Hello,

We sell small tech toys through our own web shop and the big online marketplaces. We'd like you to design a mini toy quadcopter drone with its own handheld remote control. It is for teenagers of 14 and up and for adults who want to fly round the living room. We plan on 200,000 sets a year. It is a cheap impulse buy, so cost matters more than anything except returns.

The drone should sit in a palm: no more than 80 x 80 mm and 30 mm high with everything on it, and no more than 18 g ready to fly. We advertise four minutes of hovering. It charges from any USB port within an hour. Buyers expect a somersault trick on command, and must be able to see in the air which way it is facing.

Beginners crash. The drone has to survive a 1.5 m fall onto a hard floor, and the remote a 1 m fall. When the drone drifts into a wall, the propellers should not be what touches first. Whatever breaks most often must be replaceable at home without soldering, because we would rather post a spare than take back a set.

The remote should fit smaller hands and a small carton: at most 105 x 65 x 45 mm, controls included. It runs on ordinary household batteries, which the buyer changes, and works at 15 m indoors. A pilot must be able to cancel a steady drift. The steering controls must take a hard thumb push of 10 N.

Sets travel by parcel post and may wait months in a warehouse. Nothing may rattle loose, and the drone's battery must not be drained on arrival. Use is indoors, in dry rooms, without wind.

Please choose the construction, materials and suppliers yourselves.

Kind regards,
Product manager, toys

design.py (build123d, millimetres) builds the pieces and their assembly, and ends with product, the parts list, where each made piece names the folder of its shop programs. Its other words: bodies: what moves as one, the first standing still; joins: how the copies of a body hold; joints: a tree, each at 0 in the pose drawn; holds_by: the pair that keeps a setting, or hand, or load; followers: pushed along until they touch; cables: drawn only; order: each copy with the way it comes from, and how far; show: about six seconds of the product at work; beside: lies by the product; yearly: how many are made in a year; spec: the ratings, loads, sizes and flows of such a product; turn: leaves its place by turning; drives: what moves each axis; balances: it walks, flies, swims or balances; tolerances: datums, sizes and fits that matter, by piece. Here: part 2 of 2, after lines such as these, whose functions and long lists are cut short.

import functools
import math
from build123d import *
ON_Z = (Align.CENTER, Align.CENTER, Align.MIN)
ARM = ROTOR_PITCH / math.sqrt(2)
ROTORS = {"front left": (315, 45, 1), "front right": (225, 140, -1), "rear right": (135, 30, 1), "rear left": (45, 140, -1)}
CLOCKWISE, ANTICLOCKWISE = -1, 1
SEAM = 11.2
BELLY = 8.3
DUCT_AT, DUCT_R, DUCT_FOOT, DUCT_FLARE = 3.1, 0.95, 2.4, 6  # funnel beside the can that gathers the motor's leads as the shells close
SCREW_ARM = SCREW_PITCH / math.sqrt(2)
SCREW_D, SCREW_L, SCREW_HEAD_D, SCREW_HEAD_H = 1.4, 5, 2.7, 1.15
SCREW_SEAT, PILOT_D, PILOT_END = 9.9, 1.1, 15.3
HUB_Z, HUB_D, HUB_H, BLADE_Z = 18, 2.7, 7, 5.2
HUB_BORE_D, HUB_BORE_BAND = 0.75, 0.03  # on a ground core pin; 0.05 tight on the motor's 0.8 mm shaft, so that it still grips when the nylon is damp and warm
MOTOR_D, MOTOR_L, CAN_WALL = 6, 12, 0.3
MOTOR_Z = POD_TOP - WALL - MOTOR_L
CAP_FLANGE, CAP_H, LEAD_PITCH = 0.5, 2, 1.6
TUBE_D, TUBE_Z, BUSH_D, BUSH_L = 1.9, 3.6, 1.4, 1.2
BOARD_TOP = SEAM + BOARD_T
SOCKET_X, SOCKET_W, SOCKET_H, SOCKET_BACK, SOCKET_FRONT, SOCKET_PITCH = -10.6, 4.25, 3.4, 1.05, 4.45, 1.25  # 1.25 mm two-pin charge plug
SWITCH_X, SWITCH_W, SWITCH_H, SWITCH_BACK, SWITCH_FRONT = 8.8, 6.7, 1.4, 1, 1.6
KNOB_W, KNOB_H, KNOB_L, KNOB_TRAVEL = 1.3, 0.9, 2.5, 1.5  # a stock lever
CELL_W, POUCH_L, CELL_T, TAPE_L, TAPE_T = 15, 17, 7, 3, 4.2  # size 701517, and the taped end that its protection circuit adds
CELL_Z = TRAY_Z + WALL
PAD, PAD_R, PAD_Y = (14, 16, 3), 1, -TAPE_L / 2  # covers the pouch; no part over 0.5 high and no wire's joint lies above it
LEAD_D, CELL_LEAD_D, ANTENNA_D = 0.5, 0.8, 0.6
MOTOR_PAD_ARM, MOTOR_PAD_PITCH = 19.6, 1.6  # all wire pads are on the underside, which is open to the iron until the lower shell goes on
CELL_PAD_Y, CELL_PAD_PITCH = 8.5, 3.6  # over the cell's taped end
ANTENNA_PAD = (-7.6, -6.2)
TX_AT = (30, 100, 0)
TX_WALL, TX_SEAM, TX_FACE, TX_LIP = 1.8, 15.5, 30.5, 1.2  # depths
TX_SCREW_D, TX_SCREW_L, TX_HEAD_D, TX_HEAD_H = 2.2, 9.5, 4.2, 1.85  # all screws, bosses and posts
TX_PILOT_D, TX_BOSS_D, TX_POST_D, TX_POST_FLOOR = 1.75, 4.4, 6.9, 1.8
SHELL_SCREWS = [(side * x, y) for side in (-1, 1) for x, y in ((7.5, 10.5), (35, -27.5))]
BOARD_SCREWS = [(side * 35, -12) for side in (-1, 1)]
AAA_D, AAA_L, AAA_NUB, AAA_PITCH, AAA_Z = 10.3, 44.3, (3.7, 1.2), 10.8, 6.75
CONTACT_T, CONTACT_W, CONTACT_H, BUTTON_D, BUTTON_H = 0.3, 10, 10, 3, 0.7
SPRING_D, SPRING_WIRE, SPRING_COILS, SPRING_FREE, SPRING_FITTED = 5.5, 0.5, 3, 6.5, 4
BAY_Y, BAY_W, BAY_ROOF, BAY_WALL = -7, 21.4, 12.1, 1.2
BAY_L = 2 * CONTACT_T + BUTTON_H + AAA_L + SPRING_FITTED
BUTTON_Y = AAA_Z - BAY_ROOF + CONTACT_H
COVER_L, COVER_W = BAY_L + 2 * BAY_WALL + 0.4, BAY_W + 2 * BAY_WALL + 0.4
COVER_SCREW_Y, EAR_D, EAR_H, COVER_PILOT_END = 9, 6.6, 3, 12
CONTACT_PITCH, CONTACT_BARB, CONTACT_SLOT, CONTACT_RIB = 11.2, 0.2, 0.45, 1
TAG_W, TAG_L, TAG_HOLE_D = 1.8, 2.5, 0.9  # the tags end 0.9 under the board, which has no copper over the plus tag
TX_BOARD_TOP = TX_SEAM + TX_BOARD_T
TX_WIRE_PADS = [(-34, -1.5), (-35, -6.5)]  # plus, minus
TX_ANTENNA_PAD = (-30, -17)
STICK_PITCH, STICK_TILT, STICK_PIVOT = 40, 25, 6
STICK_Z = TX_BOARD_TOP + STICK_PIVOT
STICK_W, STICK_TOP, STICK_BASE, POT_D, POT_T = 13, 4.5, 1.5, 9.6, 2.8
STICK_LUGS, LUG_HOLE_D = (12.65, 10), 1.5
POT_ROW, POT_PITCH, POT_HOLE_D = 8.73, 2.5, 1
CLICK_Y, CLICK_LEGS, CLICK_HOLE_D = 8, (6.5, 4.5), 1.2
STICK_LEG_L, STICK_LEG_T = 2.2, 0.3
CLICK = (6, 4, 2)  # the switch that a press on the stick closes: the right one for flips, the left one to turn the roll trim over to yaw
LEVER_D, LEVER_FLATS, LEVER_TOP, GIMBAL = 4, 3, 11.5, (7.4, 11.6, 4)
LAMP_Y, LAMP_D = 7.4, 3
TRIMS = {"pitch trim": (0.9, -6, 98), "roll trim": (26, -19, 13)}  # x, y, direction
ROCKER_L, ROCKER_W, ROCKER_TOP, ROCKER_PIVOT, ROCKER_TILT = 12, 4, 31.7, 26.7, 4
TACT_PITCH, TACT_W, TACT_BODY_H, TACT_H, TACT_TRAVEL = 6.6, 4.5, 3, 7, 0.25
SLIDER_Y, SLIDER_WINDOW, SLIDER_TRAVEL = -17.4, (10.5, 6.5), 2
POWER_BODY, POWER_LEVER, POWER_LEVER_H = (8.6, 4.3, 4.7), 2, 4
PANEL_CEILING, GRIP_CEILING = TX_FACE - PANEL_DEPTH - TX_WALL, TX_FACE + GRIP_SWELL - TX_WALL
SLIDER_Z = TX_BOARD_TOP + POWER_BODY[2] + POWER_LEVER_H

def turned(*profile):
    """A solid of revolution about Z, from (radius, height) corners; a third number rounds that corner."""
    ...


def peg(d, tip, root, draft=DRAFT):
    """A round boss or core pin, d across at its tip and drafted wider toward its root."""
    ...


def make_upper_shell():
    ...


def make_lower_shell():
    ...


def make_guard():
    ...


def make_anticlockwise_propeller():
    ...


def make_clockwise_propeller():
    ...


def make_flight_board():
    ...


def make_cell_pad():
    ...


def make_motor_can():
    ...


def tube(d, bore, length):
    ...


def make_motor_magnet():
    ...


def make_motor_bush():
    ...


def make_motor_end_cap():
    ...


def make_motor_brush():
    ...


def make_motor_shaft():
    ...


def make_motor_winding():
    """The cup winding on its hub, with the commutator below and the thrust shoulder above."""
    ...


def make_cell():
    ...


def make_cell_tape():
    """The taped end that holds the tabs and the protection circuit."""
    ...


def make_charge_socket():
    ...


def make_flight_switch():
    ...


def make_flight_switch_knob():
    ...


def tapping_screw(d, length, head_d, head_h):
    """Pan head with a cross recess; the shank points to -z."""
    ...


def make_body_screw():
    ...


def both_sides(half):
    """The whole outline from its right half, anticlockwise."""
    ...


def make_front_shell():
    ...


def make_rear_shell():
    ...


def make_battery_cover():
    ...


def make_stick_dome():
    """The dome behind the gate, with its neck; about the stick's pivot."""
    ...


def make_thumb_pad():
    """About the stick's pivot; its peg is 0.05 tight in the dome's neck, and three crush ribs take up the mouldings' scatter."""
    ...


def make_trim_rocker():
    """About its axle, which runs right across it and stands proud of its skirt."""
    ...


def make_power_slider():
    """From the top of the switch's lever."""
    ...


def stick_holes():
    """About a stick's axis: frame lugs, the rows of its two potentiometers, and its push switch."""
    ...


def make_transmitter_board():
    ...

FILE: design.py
def contact_edge(cells):
    """Right edge of a contact plate, upward, with the barb that holds it in its slot."""
    x, barb = (CONTACT_W + (cells - 1) * CONTACT_PITCH) / 2, CONTACT_H - 2
    return [(x, 0), (x, barb - 0.3), (x + CONTACT_BARB, barb), (x + CONTACT_BARB, barb + 0.5), (x, barb + 1.2), (x - 0.3, CONTACT_H)]


def contact_plate(cells):
    """A plate in XY with a button toward +z for each cell: it meets the cell's plus, or seats the spring for its minus."""
    with BuildPart() as plate:
        with BuildSketch():
            Polygon(*both_sides(contact_edge(cells)[::-1]), align=None)
        extrude(amount=CONTACT_T)
        with Locations((0, BUTTON_Y)), GridLocations(CONTACT_PITCH, 0, cells, 1):
            add(peg(BUTTON_D, CONTACT_T + BUTTON_H, CONTACT_T, 45))
            add(peg(BUTTON_D, BUTTON_H, 0, 45), mode=Mode.SUBTRACT)
    return plate.part


def make_bridge_contact():
    return contact_plate(2)


def make_terminal_contact():
    with BuildPart() as contact:
        add(contact_plate(1))
        with BuildSketch() as tag:
            with Locations((0, CONTACT_H + TAG_L / 2)):
                Rectangle(TAG_W, TAG_L)
            fillet(tag.vertices().group_by(Axis.Y)[-1], 0.4)
            with Locations((0, CONTACT_H + TAG_L - TAG_W / 2)):
                Circle(TAG_HOLE_D / 2, mode=Mode.SUBTRACT)
        extrude(amount=CONTACT_T)
    return contact.part


def make_contact_spring():
    """1.7 N/mm: it presses with 2.5 N on the shortest cell and 5 N on the longest."""
    return tube(SPRING_D, SPRING_D - 2 * SPRING_WIRE, SPRING_FITTED)


# ======== Transmitter: bought parts ========

def lever_section(more, z):
    with BuildSketch(Plane.XY.offset(z)) as section:
        Circle((LEVER_D + more) / 2)
        Rectangle(2 * LEVER_D, LEVER_FLATS + more, mode=Mode.INTERSECT)
    return section.sketch


def swing(height, thickness):
    """Half the slot that stops a lever of that thickness at full tilt."""
    return height * math.tan(math.radians(STICK_TILT)) + thickness / 2 / math.cos(math.radians(STICK_TILT))


def stick_legs(spots, hole_d):
    """Flat legs for those holes, below the module's base."""
    with BuildPart() as legs:
        with Locations(*((x, y, -STICK_PIVOT - STICK_LEG_L) for x, y in spots)):
            Box(STICK_LEG_T, hole_d - 0.4, STICK_LEG_L + 0.5, align=ON_Z)
    return legs.part


def make_stick_frame():
    """With the base that carries the push switch."""
    lugs, side_row, front_row, click_legs = stick_holes()
    with BuildPart() as frame:
        with Locations((0, 0, -STICK_PIVOT)):
            Box(STICK_W, STICK_W, STICK_PIVOT + STICK_TOP, align=ON_Z)
        with Locations((0, CLICK_Y, -STICK_PIVOT)):
            Box(CLICK_LEGS[0] + 0.4, CLICK_LEGS[1] + 0.9, STICK_BASE - 0.5, align=ON_Z)
        add([stick_legs(lugs, LUG_HOLE_D), stick_legs(click_legs, CLICK_HOLE_D)])
        with Locations((0, 0, STICK_BASE - STICK_PIVOT)):
            Box(STICK_W - 1, STICK_W - 1, STICK_PIVOT + STICK_TOP - 2, align=ON_Z, mode=Mode.SUBTRACT)
        Box(2 * swing(STICK_TOP, LEVER_D), STICK_W - 3, STICK_TOP, align=ON_Z, mode=Mode.SUBTRACT)
        Cylinder(1.53, STICK_W, rotation=(90, 0, 0), mode=Mode.SUBTRACT)
    return frame.part


def make_stick_potentiometer():
    """On the frame's +x side."""
    with BuildPart() as pot:
        with BuildSketch(Plane.YZ.offset(STICK_W / 2)):
            Circle(POT_D / 2)
            Rectangle(POT_D - 2, STICK_PIVOT, align=(Align.CENTER, Align.MAX))
        extrude(amount=POT_T)
        add(stick_legs(stick_holes()[1], POT_HOLE_D))
    return pot.part


def make_stick_switch():
    with BuildPart() as switch:
        with Locations((0, (STICK_W + CLICK[1]) / 2, STICK_BASE - 0.5 - STICK_PIVOT)):
            Box(*CLICK, align=ON_Z)
        fillet(switch.edges().filter_by(Axis.Z).group_by(Axis.Y)[-1], 0.6)
    return switch.part


def make_stick_gimbal():
    with BuildPart() as gimbal:
        Box(*GIMBAL)
        Cylinder(1.5, STICK_W - 0.1, rotation=(90, 0, 0))
        Box(LEVER_D + 0.1, 2 * swing(GIMBAL[2] / 2, LEVER_FLATS), GIMBAL[2], mode=Mode.SUBTRACT)
        Cylinder(0.78, GIMBAL[0], rotation=(0, 90, 0), mode=Mode.SUBTRACT)
    return gimbal.part


def make_stick_lever():
    with BuildPart() as lever:
        extrude(lever_section(0, -1.5), amount=LEVER_TOP + 1.5)
        Cylinder(0.75, GIMBAL[0], rotation=(0, 90, 0))
    return lever.part


def make_trim_switch():
    with BuildPart() as switch:
        Box(TACT_W, TACT_W, TACT_BODY_H, align=ON_Z)
        with Locations((0, 0, 1)):
            Cylinder(1.23, TACT_BODY_H, align=ON_Z, mode=Mode.SUBTRACT)
    return switch.part


def make_trim_switch_plunger():
    with BuildPart() as plunger:
        add(turned((0, 1 + TACT_TRAVEL), (1.2, 1 + TACT_TRAVEL), (1.2, TACT_H, 0.2), (0, TACT_H)))
    return plunger.part


def make_power_switch():
    with BuildPart() as switch:
        Box(*POWER_BODY, align=ON_Z)
        with Locations((0, 0, POWER_BODY[2] - 3)):
            Box(POWER_LEVER + SLIDER_TRAVEL, POWER_LEVER + 0.06, 3, align=ON_Z, mode=Mode.SUBTRACT)
    return switch.part


def make_power_switch_lever():
    with BuildPart() as lever:
        with Locations((0, 0, POWER_BODY[2] - 3)):
            Box(POWER_LEVER, POWER_LEVER, POWER_LEVER_H + 3, align=ON_Z)
    return lever.part


def make_power_lamp():
    """A 3 mm lamp on its spacer."""
    flange, top = PANEL_CEILING - 1.5 - TX_BOARD_TOP, TX_FACE - TX_BOARD_TOP
    with BuildPart() as lamp:
        add(turned((0, 0), (2, 0), (2, flange), (LAMP_D / 2, flange), (LAMP_D / 2, top, 1.4), (0, top)))
    return lamp.part


def make_aaa_cell():
    nub_d, nub_h = AAA_NUB
    with BuildPart() as cell:
        add(turned((0, 0), (AAA_D / 2, 0, 0.5), (AAA_D / 2, AAA_L - nub_h, 0.5), (nub_d / 2, AAA_L - nub_h), (nub_d / 2, AAA_L), (0, AAA_L)))
    return cell.part


def make_transmitter_screw():
    return tapping_screw(TX_SCREW_D, TX_SCREW_L, TX_HEAD_D, TX_HEAD_H)


# ======== Places ========

def on_arm(rotor, radius, z):
    return Rot(0, 0, ROTORS[rotor][0]) * Pos(radius, 0, z)


def in_motors(hand, z=0.0):
    return [on_arm(rotor, ARM, MOTOR_Z + z) for rotor in ROTORS if ROTORS[rotor][2] == hand]


def propeller_place(rotor):
    return Pos(on_arm(rotor, ARM, HUB_Z).position) * Rot(0, 0, ROTORS[rotor][1])


def contact_place(end, y):
    """Against that end wall of the bay, with the button toward the cell."""
    return TX * Plane((end * BAY_L / 2, y, BAY_ROOF - CONTACT_H), x_dir=(0, -end, 0), z_dir=(-end, 0, 0)).location


def aaa_place(side):
    return TX * Pos(side * (BUTTON_H - SPRING_FITTED) / 2, BAY_Y + side * AAA_PITCH / 2, AAA_Z) * Rot(0, -90 * side, 0) * Pos(0, 0, -AAA_L / 2)


TX = Pos(*TX_AT)
STICK_PLACES = [TX * Pos(side * STICK_PITCH / 2, 0, STICK_Z) for side in (-1, 1)]
LEVER_PLACES = [STICK_PLACES[0] * Rot(STICK_TILT, 0, 0), STICK_PLACES[1]]
ROCKER_PLACES = [TX * Pos(x, y, ROCKER_PIVOT) * Rot(0, 0, angle) for x, y, angle in TRIMS.values()]
TACT_PLACES = [place * Pos(side * TACT_PITCH / 2, 0, TX_BOARD_TOP - ROCKER_PIVOT) for place in ROCKER_PLACES for side in (-1, 1)]
POWER_PLACE = TX * Pos(0, SLIDER_Y, TX_BOARD_TOP)
POWER_OFF = POWER_PLACE * Pos(-SLIDER_TRAVEL / 2, 0, 0)
KNOB_OFF = Pos(SWITCH_X, KNOB_TRAVEL / 2, BOARD_TOP)
HEAD_DOWN = Rot(180, 0, 0)
TX_SCREW_SEATS = [*((x, y, TX_SEAM) for x, y in BOARD_SCREWS), *((x, y, TX_SEAM - TX_POST_FLOOR) for x, y in SHELL_SCREWS), (0, COVER_SCREW_Y, TX_HEAD_H + 0.1)]

if __name__ == "__main__":
    guard, anticlockwise, clockwise = make_guard(), make_anticlockwise_propeller(), make_clockwise_propeller()
    can, magnet, bush, end_cap = make_motor_can(), make_motor_magnet(), make_motor_bush(), make_motor_end_cap()
    brush, shaft, winding, body_screw = make_motor_brush(), make_motor_shaft(), make_motor_winding(), make_body_screw()
    stick_frame, pot, gimbal, lever = make_stick_frame(), make_stick_potentiometer(), make_stick_gimbal(), make_stick_lever()
    dome, thumb_pad, rocker, tact, plunger = make_stick_dome(), make_thumb_pad(), make_trim_rocker(), make_trim_switch(), make_trim_switch_plunger()
    click, terminal, aaa, tx_screw = make_stick_switch(), make_terminal_contact(), make_aaa_cell(), make_transmitter_screw()
    spring = make_contact_spring()
    assembly = Compound(children=[
        Location() * make_upper_shell(),  # Upper shell-1
        Location() * make_lower_shell(),  # Lower shell-1
        *[on_arm(rotor, ARM, 0) * guard for rotor in ROTORS],  # Guard
        propeller_place("front left") * anticlockwise,  # Front left propeller-1
        propeller_place("front right") * clockwise,  # Front right propeller-1
        propeller_place("rear right") * anticlockwise,  # Rear right propeller-1
        propeller_place("rear left") * clockwise,  # Rear left propeller-1
        *[place * can for place in in_motors(CLOCKWISE)],  # Motor can
        *[place * magnet for place in in_motors(CLOCKWISE, TUBE_Z)],  # Motor magnet
        *[place * bush for z in (TUBE_Z, MOTOR_L - BUSH_L) for place in in_motors(CLOCKWISE, z)],  # Motor bush
        *[place * end_cap for place in in_motors(CLOCKWISE)],  # Motor end cap
        *[place * Rot(0, 0, angle) * brush for angle in (0, 180) for place in in_motors(CLOCKWISE)],  # Motor brush
        *[place * shaft for place in in_motors(CLOCKWISE)],  # Motor shaft
        *[place * winding for place in in_motors(CLOCKWISE)],  # Motor winding
        *[place * can for place in in_motors(ANTICLOCKWISE)],  # Reverse motor can
        *[place * magnet for place in in_motors(ANTICLOCKWISE, TUBE_Z)],  # Reverse motor magnet
        *[place * bush for z in (TUBE_Z, MOTOR_L - BUSH_L) for place in in_motors(ANTICLOCKWISE, z)],  # Reverse motor bush
        *[place * end_cap for place in in_motors(ANTICLOCKWISE)],  # Reverse motor end cap
        *[place * Rot(0, 0, angle) * brush for angle in (0, 180) for place in in_motors(ANTICLOCKWISE)],  # Reverse motor brush
        *[place * shaft for place in in_motors(ANTICLOCKWISE)],  # Reverse motor shaft
        *[place * winding for place in in_motors(ANTICLOCKWISE)],  # Reverse motor winding
        Pos(0, 0, SEAM) * make_flight_board(),  # Flight board-1
        Pos(SOCKET_X, 0, BOARD_TOP) * make_charge_socket(),  # Charge socket-1
        Pos(SWITCH_X, 0, BOARD_TOP) * make_flight_switch(),  # Flight switch-1
        KNOB_OFF * make_flight_switch_knob(),  # Flight switch knob-1
        Pos(0, PAD_Y, SEAM - PAD[2]) * make_cell_pad(),  # Cell pad-1
        Pos(0, 0, CELL_Z) * make_cell(),  # Cell-1
        Pos(0, 0, CELL_Z) * make_cell_tape(),  # Cell tape-1
        *[on_arm(rotor, SCREW_ARM, SCREW_SEAT) * HEAD_DOWN * body_screw for rotor in ROTORS],  # Body screw
        TX * make_front_shell(),  # Front shell-1
        TX * make_rear_shell(),  # Rear shell-1
        TX * make_battery_cover(),  # Battery cover-1
        TX * Pos(0, 0, TX_SEAM) * make_transmitter_board(),  # Transmitter board-1
        STICK_PLACES[0] * stick_frame,  # Throttle frame-1
        *[STICK_PLACES[0] * Rot(0, 0, angle) * pot for angle in (0, -90)],  # Throttle potentiometer
        STICK_PLACES[0] * click,  # Throttle switch-1
        STICK_PLACES[0] * gimbal,  # Throttle gimbal-1
        LEVER_PLACES[0] * lever,  # Throttle lever-1
        STICK_PLACES[1] * stick_frame,  # Stick frame-1
        *[STICK_PLACES[1] * Rot(0, 0, angle) * pot for angle in (0, -90)],  # Stick potentiometer
        STICK_PLACES[1] * click,  # Stick switch-1
        STICK_PLACES[1] * gimbal,  # Stick gimbal-1
        LEVER_PLACES[1] * lever,  # Stick lever-1
        *[place * dome for place in LEVER_PLACES],  # Stick dome
        *[place * thumb_pad for place in LEVER_PLACES],  # Thumb pad
        *[place * tact for place in TACT_PLACES],  # Trim switch
        *[place * plunger for place in TACT_PLACES],  # Trim switch plunger
        *[place * rocker for place in ROCKER_PLACES],  # Trim rocker
        POWER_PLACE * make_power_switch(),  # Power switch-1
        POWER_OFF * make_power_switch_lever(),  # Power switch lever-1
        POWER_OFF * Pos(0, 0, SLIDER_Z - TX_BOARD_TOP) * make_power_slider(),  # Power slider-1
        TX * Pos(0, LAMP_Y, TX_BOARD_TOP) * make_power_lamp(),  # Power lamp-1
        *[contact_place(-1, BAY_Y + side * CONTACT_PITCH / 2) * terminal for side in (1, -1)],  # Terminal contact
        contact_place(1, BAY_Y) * make_bridge_contact(),  # Bridge contact-1
        *[contact_place(side, BAY_Y + side * CONTACT_PITCH / 2) * Pos(0, BUTTON_Y, CONTACT_T) * spring for side in (1, -1)],  # Contact spring
        *[aaa_place(side) * aaa for side in (1, -1)],  # AAA cell
        *[TX * Pos(*seat) * HEAD_DOWN * tx_screw for seat in TX_SCREW_SEATS],  # Transmitter screw
    ])


# ======== Product ========

def copies(piece, *numbers):
    return [f"{piece}-{number}" for number in numbers]


def point(place, *local):
    return [round(v, 3) for v in (place * Pos(*(local or (0, 0, 0)))).position]


def way(place, *local):
    return [round(v, 4) for v in (place * Pos(*local)).position - place.position]


def cable(d, colour, place, *stations):
    return {"d": d, "finish": f"{colour} plastic", "through": [["frame", point(place, *at), way(place, *heading)] for at, heading in stations]}


def motor_lead(rotor, side):
    """Down from the end cap, up the funnel beside the can and onto its pad under the board's finger; it passes no boss and no joint face."""
    # Red and white are the motors' plus and go to the VSW pads, which lie mirrored on neighbouring arms
    colours = ("red", "blue") if ROTORS[rotor][2] == CLOCKWISE else ("black", "white")
    funnel, bend = ARM - DUCT_AT - 0.4, 1.7
    return cable(LEAD_D, colours[side < 0], on_arm(rotor, 0, 0),
                 ((ARM, side * LEAD_PITCH / 2, MOTOR_Z), DOWN),
                 ((funnel + bend, side * 0.45, MOTOR_Z - bend), (-1, -side * 0.15, 0)),
                 ((funnel, side * 0.35, MOTOR_Z), UP),
                 ((funnel - 0.15, side * 0.5, BELLY + 0.6), (-0.08, side * 0.08, 1)),
                 ((MOTOR_PAD_ARM, side * MOTOR_PAD_PITCH / 2, SEAM - LEAD_D / 2), (-1, 0, 0)))


def cell_lead(side, colour):
    """From its tab across the room over the taped end, long enough for the cell to stand aside while it is soldered."""
    tab, y = -side * (CELL_W / 2 - 2), CELL_PAD_Y + side * 0.6
    return cable(CELL_LEAD_D, colour, Location(),
                 ((tab, y, CELL_Z + TAPE_T), UP),
                 ((tab + side * 2.7, y, CELL_Z + TAPE_T + 2.7), (side, 0, 0.15)),
                 ((side * (CELL_PAD_PITCH / 2 + 0.5), y, SEAM - CELL_LEAD_D / 2), (side, 0, 0.2)))


def battery_wire(side, colour, *loop):
    """From a contact's tag to the board, by a loop in the left grip that lets the open shells lie side by side."""
    tag = (-BAY_L / 2, BAY_Y + side * CONTACT_PITCH / 2, BAY_ROOF + TAG_L - TAG_W / 2)
    return cable(1, colour, TX, (tag, (-1, 0, 0)), *loop, ((*TX_WIRE_PADS[side < 0], TX_SEAM), UP))


def moulded(folder, material, colour, **more):
    return {"folder": folder, "material": material, "finish": f"{colour} plastic", **more}


def unit(name, material, finish, grams, **more):
    return {"bought": name, "material": material, "finish": finish, "grams": grams, **more}


def screw(d, pitch, length, grams):
    thread = {"male": True, "d": d, "pitch": -pitch, "from": [0, 0, 0], "to": [0, 0, -length]}
    return unit(f"thread-forming pan head screw {d} x {length}, cross recess", "steel", "zinc steel", grams, threads=[thread])


def motor_part(rotor, part, more=0):
    """The copy in that rotor's motor: the front motor of each hand is the first, the rear one the second."""
    return f"{'Motor' if ROTORS[rotor][2] == CLOCKWISE else 'Reverse motor'} {part}-{1 + rotor.startswith('rear') + more}"


def motor_copies(rotor):
    return [*(motor_part(rotor, part) for part in MOTOR_PARTS), motor_part(rotor, "bush", 2), motor_part(rotor, "brush", 2)]


def stick_copies(module):
    return [*(f"{module} {part}-1" for part in STICK_PARTS), f"{module} potentiometer-2"]


def put(names, heading, travel):
    return {"put": names, "from": heading, "travel": travel}


def spin(turns):
    return {f"{rotor} rotor": 360 * turns for rotor in ROTORS}


UP, DOWN = [0, 0, 1], [0, 0, -1]
ORANGE, YELLOW, RED = "#f58634", "#e6cf4a", "#b81c14"
MOTORS = {"Motor": "coreless DC motor 6 x 12, clockwise, red and blue leads, 3.7 V, 0.5 A at 45000 rpm",
          "Reverse motor": "coreless DC motor 6 x 12, anticlockwise, white and black leads, 3.7 V, 0.5 A at 45000 rpm"}
MOTOR_PARTS = {"can": ("steel", "nickel", 0.55), "magnet": ("neodymium magnet", "nickel", 0.5), "bush": ("sintered bronze", "bronze", 0.008),
               "end cap": ("PA6", "white plastic", 0.04), "brush": ("phosphor bronze", "brass", 0.002),
               "shaft": ("stainless steel 420", "stainless steel", 0.06), "winding": ("copper", "copper", 0.18)}
CELL = "lithium polymer pouch cell 701517, 3.7 V 100 mAh, 30 C steady and 60 C in bursts, 7 x 15 x 20 over its protection circuit"
FLIGHT_SWITCH = "slide switch MSK-12C02, 2.5 mm lever, 12 V 50 mA"
STICKS = {"Throttle": "13 mm thumb joystick, RKJXV pattern, two 10 k potentiometers and push switch, sprung sideways, friction fore and aft",
          "Stick": "13 mm thumb joystick, RKJXV pattern, two 10 k potentiometers and push switch, sprung to the middle on both axes"}
STICK_PARTS = {"frame": ("steel", "nickel", 2.2), "potentiometer": ("PA6", "#1f8a5a plastic", 0.5), "switch": ("PA6", "black plastic", 0.15),
               "gimbal": ("acetal (POM)", "white plastic", 0.4), "lever": ("acetal (POM)", "black plastic", 0.2)}
TACT = "tactile switch 4.5 x 4.5 x 7, 12 V 50 mA"
POWER_SWITCH = "slide switch OS102011MS2Q, 12 V 0.1 A"
PROPELLERS = {rotor: f"{rotor.capitalize()} propeller-1" for rotor in ROTORS}
TRIM_KEYS = [f"{trim} {end}" for trim in TRIMS for end in ("minus", "plus")]
TRANSMITTER = ["Front shell-1", "Rear shell-1", "Battery cover-1", "Transmitter board-1", *stick_copies("Throttle"), *stick_copies("Stick"), *copies("Stick dome", 1, 2), *copies("Thumb pad", 1, 2),
               *copies("Trim switch", 1, 2, 3, 4), *copies("Trim switch plunger", 1, 2, 3, 4), *copies("Trim rocker", 1, 2),
               "Power switch-1", "Power switch lever-1", "Power slider-1", "Power lamp-1", *copies("Terminal contact", 1, 2), "Bridge contact-1",
               *copies("Contact spring", 1, 2), *copies("AAA cell", 1, 2), *copies("Transmitter screw", *range(1, 8))]

product = {
    "name": "Nano quadcopter with transmitter",
    "yearly": 200000,
    "pieces": {
        "Upper shell": moulded("upper_shell", "ABS", ORANGE),
        "Lower shell": moulded("lower_shell", "ABS", ORANGE),
        "Guard": moulded("guard", "PP", ORANGE),
        "Front left propeller": moulded("anticlockwise_propeller", "PA6", "white"),
        "Front right propeller": moulded("clockwise_propeller", "PA6", "white"),
        "Rear right propeller": moulded("anticlockwise_propeller", "PA6", YELLOW),
        "Rear left propeller": moulded("clockwise_propeller", "PA6", YELLOW),
        "Flight board": {"folder": "flight_board", "material": "FR4", "finish": "green plastic"},
        "Cell pad": {"folder": "cell_pad", "material": "foam", "finish": "black foam"},
        **{f"{motor} {part}": unit(name, *made_of) for motor, name in MOTORS.items() for part, made_of in MOTOR_PARTS.items()},
        "Cell": unit(CELL, "aluminium foil pouch", "aluminium", 2.8),
        "Cell tape": unit(CELL, "polyimide", "#d9951a plastic", 0.3),
        "Charge socket": unit("keyed two-pin socket PicoBlade 53048-0210, 1.25 mm, 1 A", "PA6", "white plastic", 0.08),
        "Flight switch": unit(FLIGHT_SWITCH, "steel", "nickel", 0.08),
        "Flight switch knob": unit(FLIGHT_SWITCH, "PA6", "black plastic", 0.01),
        "Body screw": screw(SCREW_D, 0.45, SCREW_L, 0.08),
        "Front shell": moulded("front_shell", "ABS", "white"),
        "Rear shell": moulded("rear_shell", "ABS", "white"),
        "Battery cover": moulded("battery_cover", "ABS", "white"),
        "Stick dome": moulded("stick_dome", "ABS", RED),
        "Thumb pad": moulded("thumb_pad", "ABS", RED),
        "Trim rocker": moulded("trim_rocker", "ABS", RED),
        "Power slider": moulded("power_slider", "ABS", RED),
        "Transmitter board": {"folder": "transmitter_board", "material": "FR4", "finish": "green plastic"},
        "Terminal contact": {"folder": "terminal_contact", "material": "steel DC01", "finish": "nickel"},
        "Bridge contact": {"folder": "bridge_contact", "material": "steel DC01", "finish": "nickel"},
        "Contact spring": {"folder": "contact_spring", "material": "spring steel", "finish": "nickel"},
        **{f"{module} {part}": unit(name, *made_of) for module, name in STICKS.items() for part, made_of in STICK_PARTS.items()},
        "Trim switch": unit(TACT, "PA6", "nickel", 0.15),
        "Trim switch plunger": unit(TACT, "PA6", "black plastic", 0.03),
        "Power switch": unit(POWER_SWITCH, "steel", "nickel", 0.5),
        "Power switch lever": unit(POWER_SWITCH, "PA6", "black plastic", 0.04),
        "Power lamp": unit("red LED 3 mm, 2 V 5 mA, clear lens, on a spacer", "epoxy", "#d8c3a5 plastic", 0.25),
        "AAA cell": {"bought": "CELL AAA"},
        "Transmitter screw": {"bought": "TAPPING 2.2x9.5"},
    },
    "bodies": {
        "frame": [],
        **{f"{rotor} rotor": [motor_part(rotor, "shaft"), motor_part(rotor, "winding"), PROPELLERS[rotor]] for rotor in ROTORS},
        "flight switch knob": ["Flight switch knob-1"],
        "left gimbal": ["Throttle gimbal-1"],
        "left stick": ["Throttle lever-1", "Stick dome-1", "Thumb pad-1"],
        "right gimbal": ["Stick gimbal-1"],
        "right stick": ["Stick lever-1", "Stick dome-2", "Thumb pad-2"],
        "power slider": ["Power switch lever-1", "Power slider-1"],
        **{trim: [f"Trim rocker-{n}"] for n, trim in enumerate(TRIMS, 1)},
        **{key: [f"Trim switch plunger-{n}"] for n, key in enumerate(TRIM_KEYS, 1)},
    },
    "joins": [
        *([motor_part(rotor, "can"), "Upper shell-1", "press"] for rotor in ROTORS),
        *([PROPELLERS[rotor], motor_part(rotor, "shaft"), "press"] for rotor in ROTORS),
        *([guard, shell, join] for guard in copies("Guard", 1, 2, 3, 4) for shell, join in (("Upper shell-1", "press"), ("Lower shell-1", "snap"))),
        ["Charge socket-1", "Flight board-1", "solder"],
        ["Flight switch-1", "Flight board-1", "solder"],
        ["Cell pad-1", "Flight board-1", "glue"],  # adhesive on this face only; the tray squeezes the pad by 30%, and that alone holds the cell
        *([part, "Transmitter board-1", "solder"] for part in ["Throttle frame-1", "Stick frame-1", *copies("Trim switch", 1, 2, 3, 4), "Power switch-1", "Power lamp-1"]),
        *([f"Stick dome-{n}", part, "press"] for n, module in enumerate(STICKS, 1) for part in (f"{module} lever-1", f"Thumb pad-{n}")),
        ["Power slider-1", "Power switch lever-1", "press"],
        *([contact, "Rear shell-1", "press"] for contact in [*copies("Terminal contact", 1, 2), "Bridge contact-1"]),
        ["Contact spring-1", "Bridge contact-1", "solder"],
        ["Contact spring-2", "Terminal contact-2", "solder"],
    ],
    "joints": [
        *({"name": f"{rotor} rotor", "type": "hinge", "on": "frame", "moves": f"{rotor} rotor", "at": point(on_arm(rotor, ARM, MOTOR_Z + MOTOR_L)), "axis": [0, 0, hand]}
          for rotor, (bearing, angle, hand) in ROTORS.items()),
        {"name": "flight switch", "type": "slide", "on": "frame", "moves": "flight switch knob", "at": point(KNOB_OFF, SWITCH_FRONT, 0, SWITCH_H / 2), "axis": [0, -1, 0],
         "range": [0, KNOB_TRAVEL], "holds_by": ["Flight switch knob-1", "Flight switch-1"]},
        # Yaw, roll and pitch spring back to the middle and only the throttle stays put; springs, friction pad and the push stroke are inside the modules
        {"name": "yaw stick", "type": "hinge", "on": "frame", "moves": "left gimbal", "at": point(STICK_PLACES[0]), "axis": [0, 1, 0], "range": [-STICK_TILT, STICK_TILT],
         "holds_by": "hand"},
        {"name": "throttle stick", "type": "hinge", "on": "left gimbal", "moves": "left stick", "at": point(STICK_PLACES[0]), "axis": [-1, 0, 0], "range": [0, 2 * STICK_TILT],
         "holds_by": ["Throttle lever-1", "Throttle gimbal-1"]},
        {"name": "roll stick", "type": "hinge", "on": "frame", "moves": "right gimbal", "at": point(STICK_PLACES[1]), "axis": [0, 1, 0], "range": [-STICK_TILT, STICK_TILT],
         "holds_by": "hand"},
        {"name": "pitch stick", "type": "hinge", "on": "right gimbal", "moves": "right stick", "at": point(STICK_PLACES[1]), "axis": [-1, 0, 0], "range": [-STICK_TILT, STICK_TILT],
         "holds_by": "hand"},
        {"name": "power switch", "type": "slide", "on": "frame", "moves": "power slider", "at": point(POWER_OFF, 0, 0, POWER_BODY[2]), "axis": [1, 0, 0],
         "range": [0, SLIDER_TRAVEL], "holds_by": ["Power switch lever-1", "Power switch-1"]},
        # A rocker's axle lies between the front shell's saddles and the rear shell's post; its two switches centre it and end its stroke
        *({"name": trim, "type": "hinge", "on": "frame", "moves": trim, "at": point(place), "axis": way(place, 0, 1, 0), "range": [-ROCKER_TILT, ROCKER_TILT], "holds_by": "hand"}
          for trim, place in zip(TRIMS, ROCKER_PLACES)),
        *({"name": key, "type": "slide", "on": "frame", "moves": key, "at": point(place, 0, 0, TACT_BODY_H), "axis": UP, "range": [-TACT_TRAVEL, 0]}
          for key, place in zip(TRIM_KEYS, TACT_PLACES)),
    ],
    "followers": [{"joint": key, "between": [f"Trim switch plunger-{n}", f"Trim rocker-{(n + 1) // 2}"], "toward": 1} for n, key in enumerate(TRIM_KEYS, 1)],
    # Direct drive: 0.25 mN m at 0.5 A and 45000 rpm lifts 7 to 8 g a rotor. A half-spent cell sags to 3.3 V and gives 41000 rpm: 24 g in all, 1.5 times the weight.
    "drives": [{"joint": f"{rotor} rotor", "by": [motor_part(rotor, "can"), motor_part(rotor, "shaft")], "rated": 0.00025, "peak": 0.0006, "speed": 45000 * 6} for rotor in ROTORS],
    "balances": True,
    "beside": TRANSMITTER,

    # Aircraft rails
    #   VBAT  3.7 V from the cell, by its red and black leads; up to 1.3 A hovering, 2.1 A at full throttle, 4.8 A for the instant that four motors start
    #         The cell gives 3 A steadily and 6 A in bursts, and carries its own protection circuit
    #         U1 reads the shunt R15 in the cell's return: it holds the current to 3 A, and stops all motors if it stays 0.3 A over the throttle's due for 0.2 s (a jammed rotor)
    #         It is charged through the socket at 0.2 A by a USB lead that holds the charger; that lead is left out
    #   VSW   VBAT behind the P-MOSFET Q5, which the slide switch turns on: switching off cuts motors and logic
    #   +2V5  regulator U4, 50 mA, which holds down to 2.7 V at the cell, for controller U1, gyro and accelerometer U2 (I2C1: PB6 clock, PB7 data) and radio U3 (SPI, wire antenna)
    #   Motors: one low-side MOSFET each (Q1 to Q4) with a freewheel diode; two leads each, red (clockwise) or white (anticlockwise) to VSW, blue or black to the MOSFET
    #   No brakes or encoders; four side-looking lamps, green ahead and red astern, show through slots in the seam
    # Transmitter rail
    #   VCC   3 V from two AAA cells, by the red and black wires and the power switch; 33 mA for controller, radio, sticks, trims, lamp and buzzer
    "cables": [
        *(motor_lead(rotor, side) for rotor in ROTORS for side in (1, -1)),
        cell_lead(-1, "red"),
        cell_lead(1, "black"),
        cable(ANTENNA_D, "grey", Location(), ((*ANTENNA_PAD, BOARD_TOP), UP), ((-5, -6, 14.6), (1, 0.1, 0)), ((4.5, 0, 15), (0, 1, 0)), ((-5, 5.5, 14.8), (-1, 0, 0))),
        cable(ANTENNA_D, "grey", TX, ((*TX_ANTENNA_PAD, TX_BOARD_TOP), UP), ((-27, -19, 21), (1, -0.5, 0)), ((-16, -17, 21), (1, 0.4, 0)), ((-6, -12, 21), (0.4, 1, 0))),
        battery_wire(1, "red", ((-29, -3.5, 10), (0, -0.7, -1)), ((-28, -14.5, 5.5), (0, -1, 0)), ((-32, -18.7, 6), (-1, 0, 0.2)), ((-36, -14.3, 7.5), (0, 1, 0.2))),
        battery_wire(-1, "black", ((-29.2, -17, 12), (0, -1, -0.4)), ((-33.5, -21.8, 10.5), (-1, 0, 0)), ((-38.3, -16, 10), (0, 1, 0))),
    ],
    "order": [
        {"put": ["Upper shell-1"]},
        *(put(motor_copies(rotor), DOWN, 15) for rotor in ROTORS),
        {"group": "flight electronics", "steps": [
            {"put": ["Flight board-1"]},
            put(["Charge socket-1"], UP, 8),
            put(["Flight switch-1", "Flight switch knob-1"], UP, 8),
        ]},
        put(["@flight electronics"], DOWN, 15),
        # The shell lies on its back with all pads facing up: the motors' leads are soldered now, the cell's last, and the cell is laid on its pad
        put(["Cell pad-1"], DOWN, 10),
        put(["Cell-1", "Cell tape-1"], DOWN, 10),
        put(["Lower shell-1"], DOWN, 15),
        put(copies("Body screw", 1, 2, 3, 4), DOWN, 16),
        put(copies("Guard", 1, 2, 3, 4), UP, 16),
        put(list(PROPELLERS.values()), UP, 8),
        put(["Front shell-1"], UP, 20),
        put(copies("Trim rocker", 1, 2), DOWN, 20),
        {"group": "controls", "steps": [
            {"put": ["Transmitter board-1"]},
            *(put([f"Trim switch-{n}", f"Trim switch plunger-{n}"], UP, 10) for n in (1, 2, 3, 4)),
            put(["Power switch-1", "Power switch lever-1"], UP, 10),
            put(["Power lamp-1"], UP, 10),
            *(put(stick_copies(module), UP, 20) for module in STICKS),
            *(put([f"Stick dome-{n}"], way(place, 0, 0, 1), 20) for n, place in enumerate(LEVER_PLACES, 1)),
            put(["Power slider-1"], UP, 10),
        ]},
        put(["@controls"], DOWN, 30),
        put(copies("Transmitter screw", 1, 2), DOWN, 13),
        {"group": "bridge", "steps": [{"put": ["Bridge contact-1"]}, put(["Contact spring-1"], [-1, 0, 0], 5)]},
        {"group": "minus terminal", "steps": [{"put": ["Terminal contact-2"]}, put(["Contact spring-2"], [1, 0, 0], 5)]},
        {"group": "back", "steps": [
            {"put": ["Rear shell-1"]},
            *(put([contact], DOWN, 18) for contact in ("Terminal contact-1", "@minus terminal", "@bridge")),
        ]},
        put(["@back"], DOWN, 20),
        put(copies("Transmitter screw", 3, 4, 5, 6), DOWN, 26),
        *(put([f"Thumb pad-{n}"], way(place, 0, 0, 1), 8) for n, place in enumerate(LEVER_PLACES, 1)),
        put(copies("AAA cell", 1, 2), DOWN, 15),
        {**put(["Battery cover-1"], [0, 1, -0.3], 12), "turn": {"at": point(TX, 0, BAY_Y - COVER_W / 2, TX_WALL), "axis": [-1, 0, 0], "angle": 12}},
        put(["Transmitter screw-7"], DOWN, 13),
    ],
    "show": [
        {"move": {"flight switch": KNOB_TRAVEL, "power switch": SLIDER_TRAVEL}, "seconds": 0.5},
        {"light": True, "seconds": 0.3},
        {"move": {"throttle stick": 2 * STICK_TILT, **spin(2)}, "seconds": 1.2, "steady": True},
        {"move": {"throttle stick": STICK_TILT, "pitch stick": 20, **spin(5)}, "seconds": 1, "steady": True},
        {"move": {"pitch stick": 0, "roll stick": 20, "yaw stick": -20, **spin(8)}, "seconds": 1, "steady": True},
        {"move": {"roll stick": 0, "yaw stick": 0, "roll trim": ROCKER_TILT, **spin(11)}, "seconds": 1, "steady": True},
        {"move": {"throttle stick": 0, "roll trim": 0, **spin(12)}, "seconds": 1},
    ],
    "tolerances": {piece.rpartition("-")[0]: {"features": [{"at": [0, 0, HUB_H / 4], "d": HUB_BORE_D, "size": [-HUB_BORE_BAND, HUB_BORE_BAND]}]} for piece in PROPELLERS.values()},
    "spec": {"grams": 15, "volts": 3.7, "watts": 4.8, "run_hours": 0.07},
}
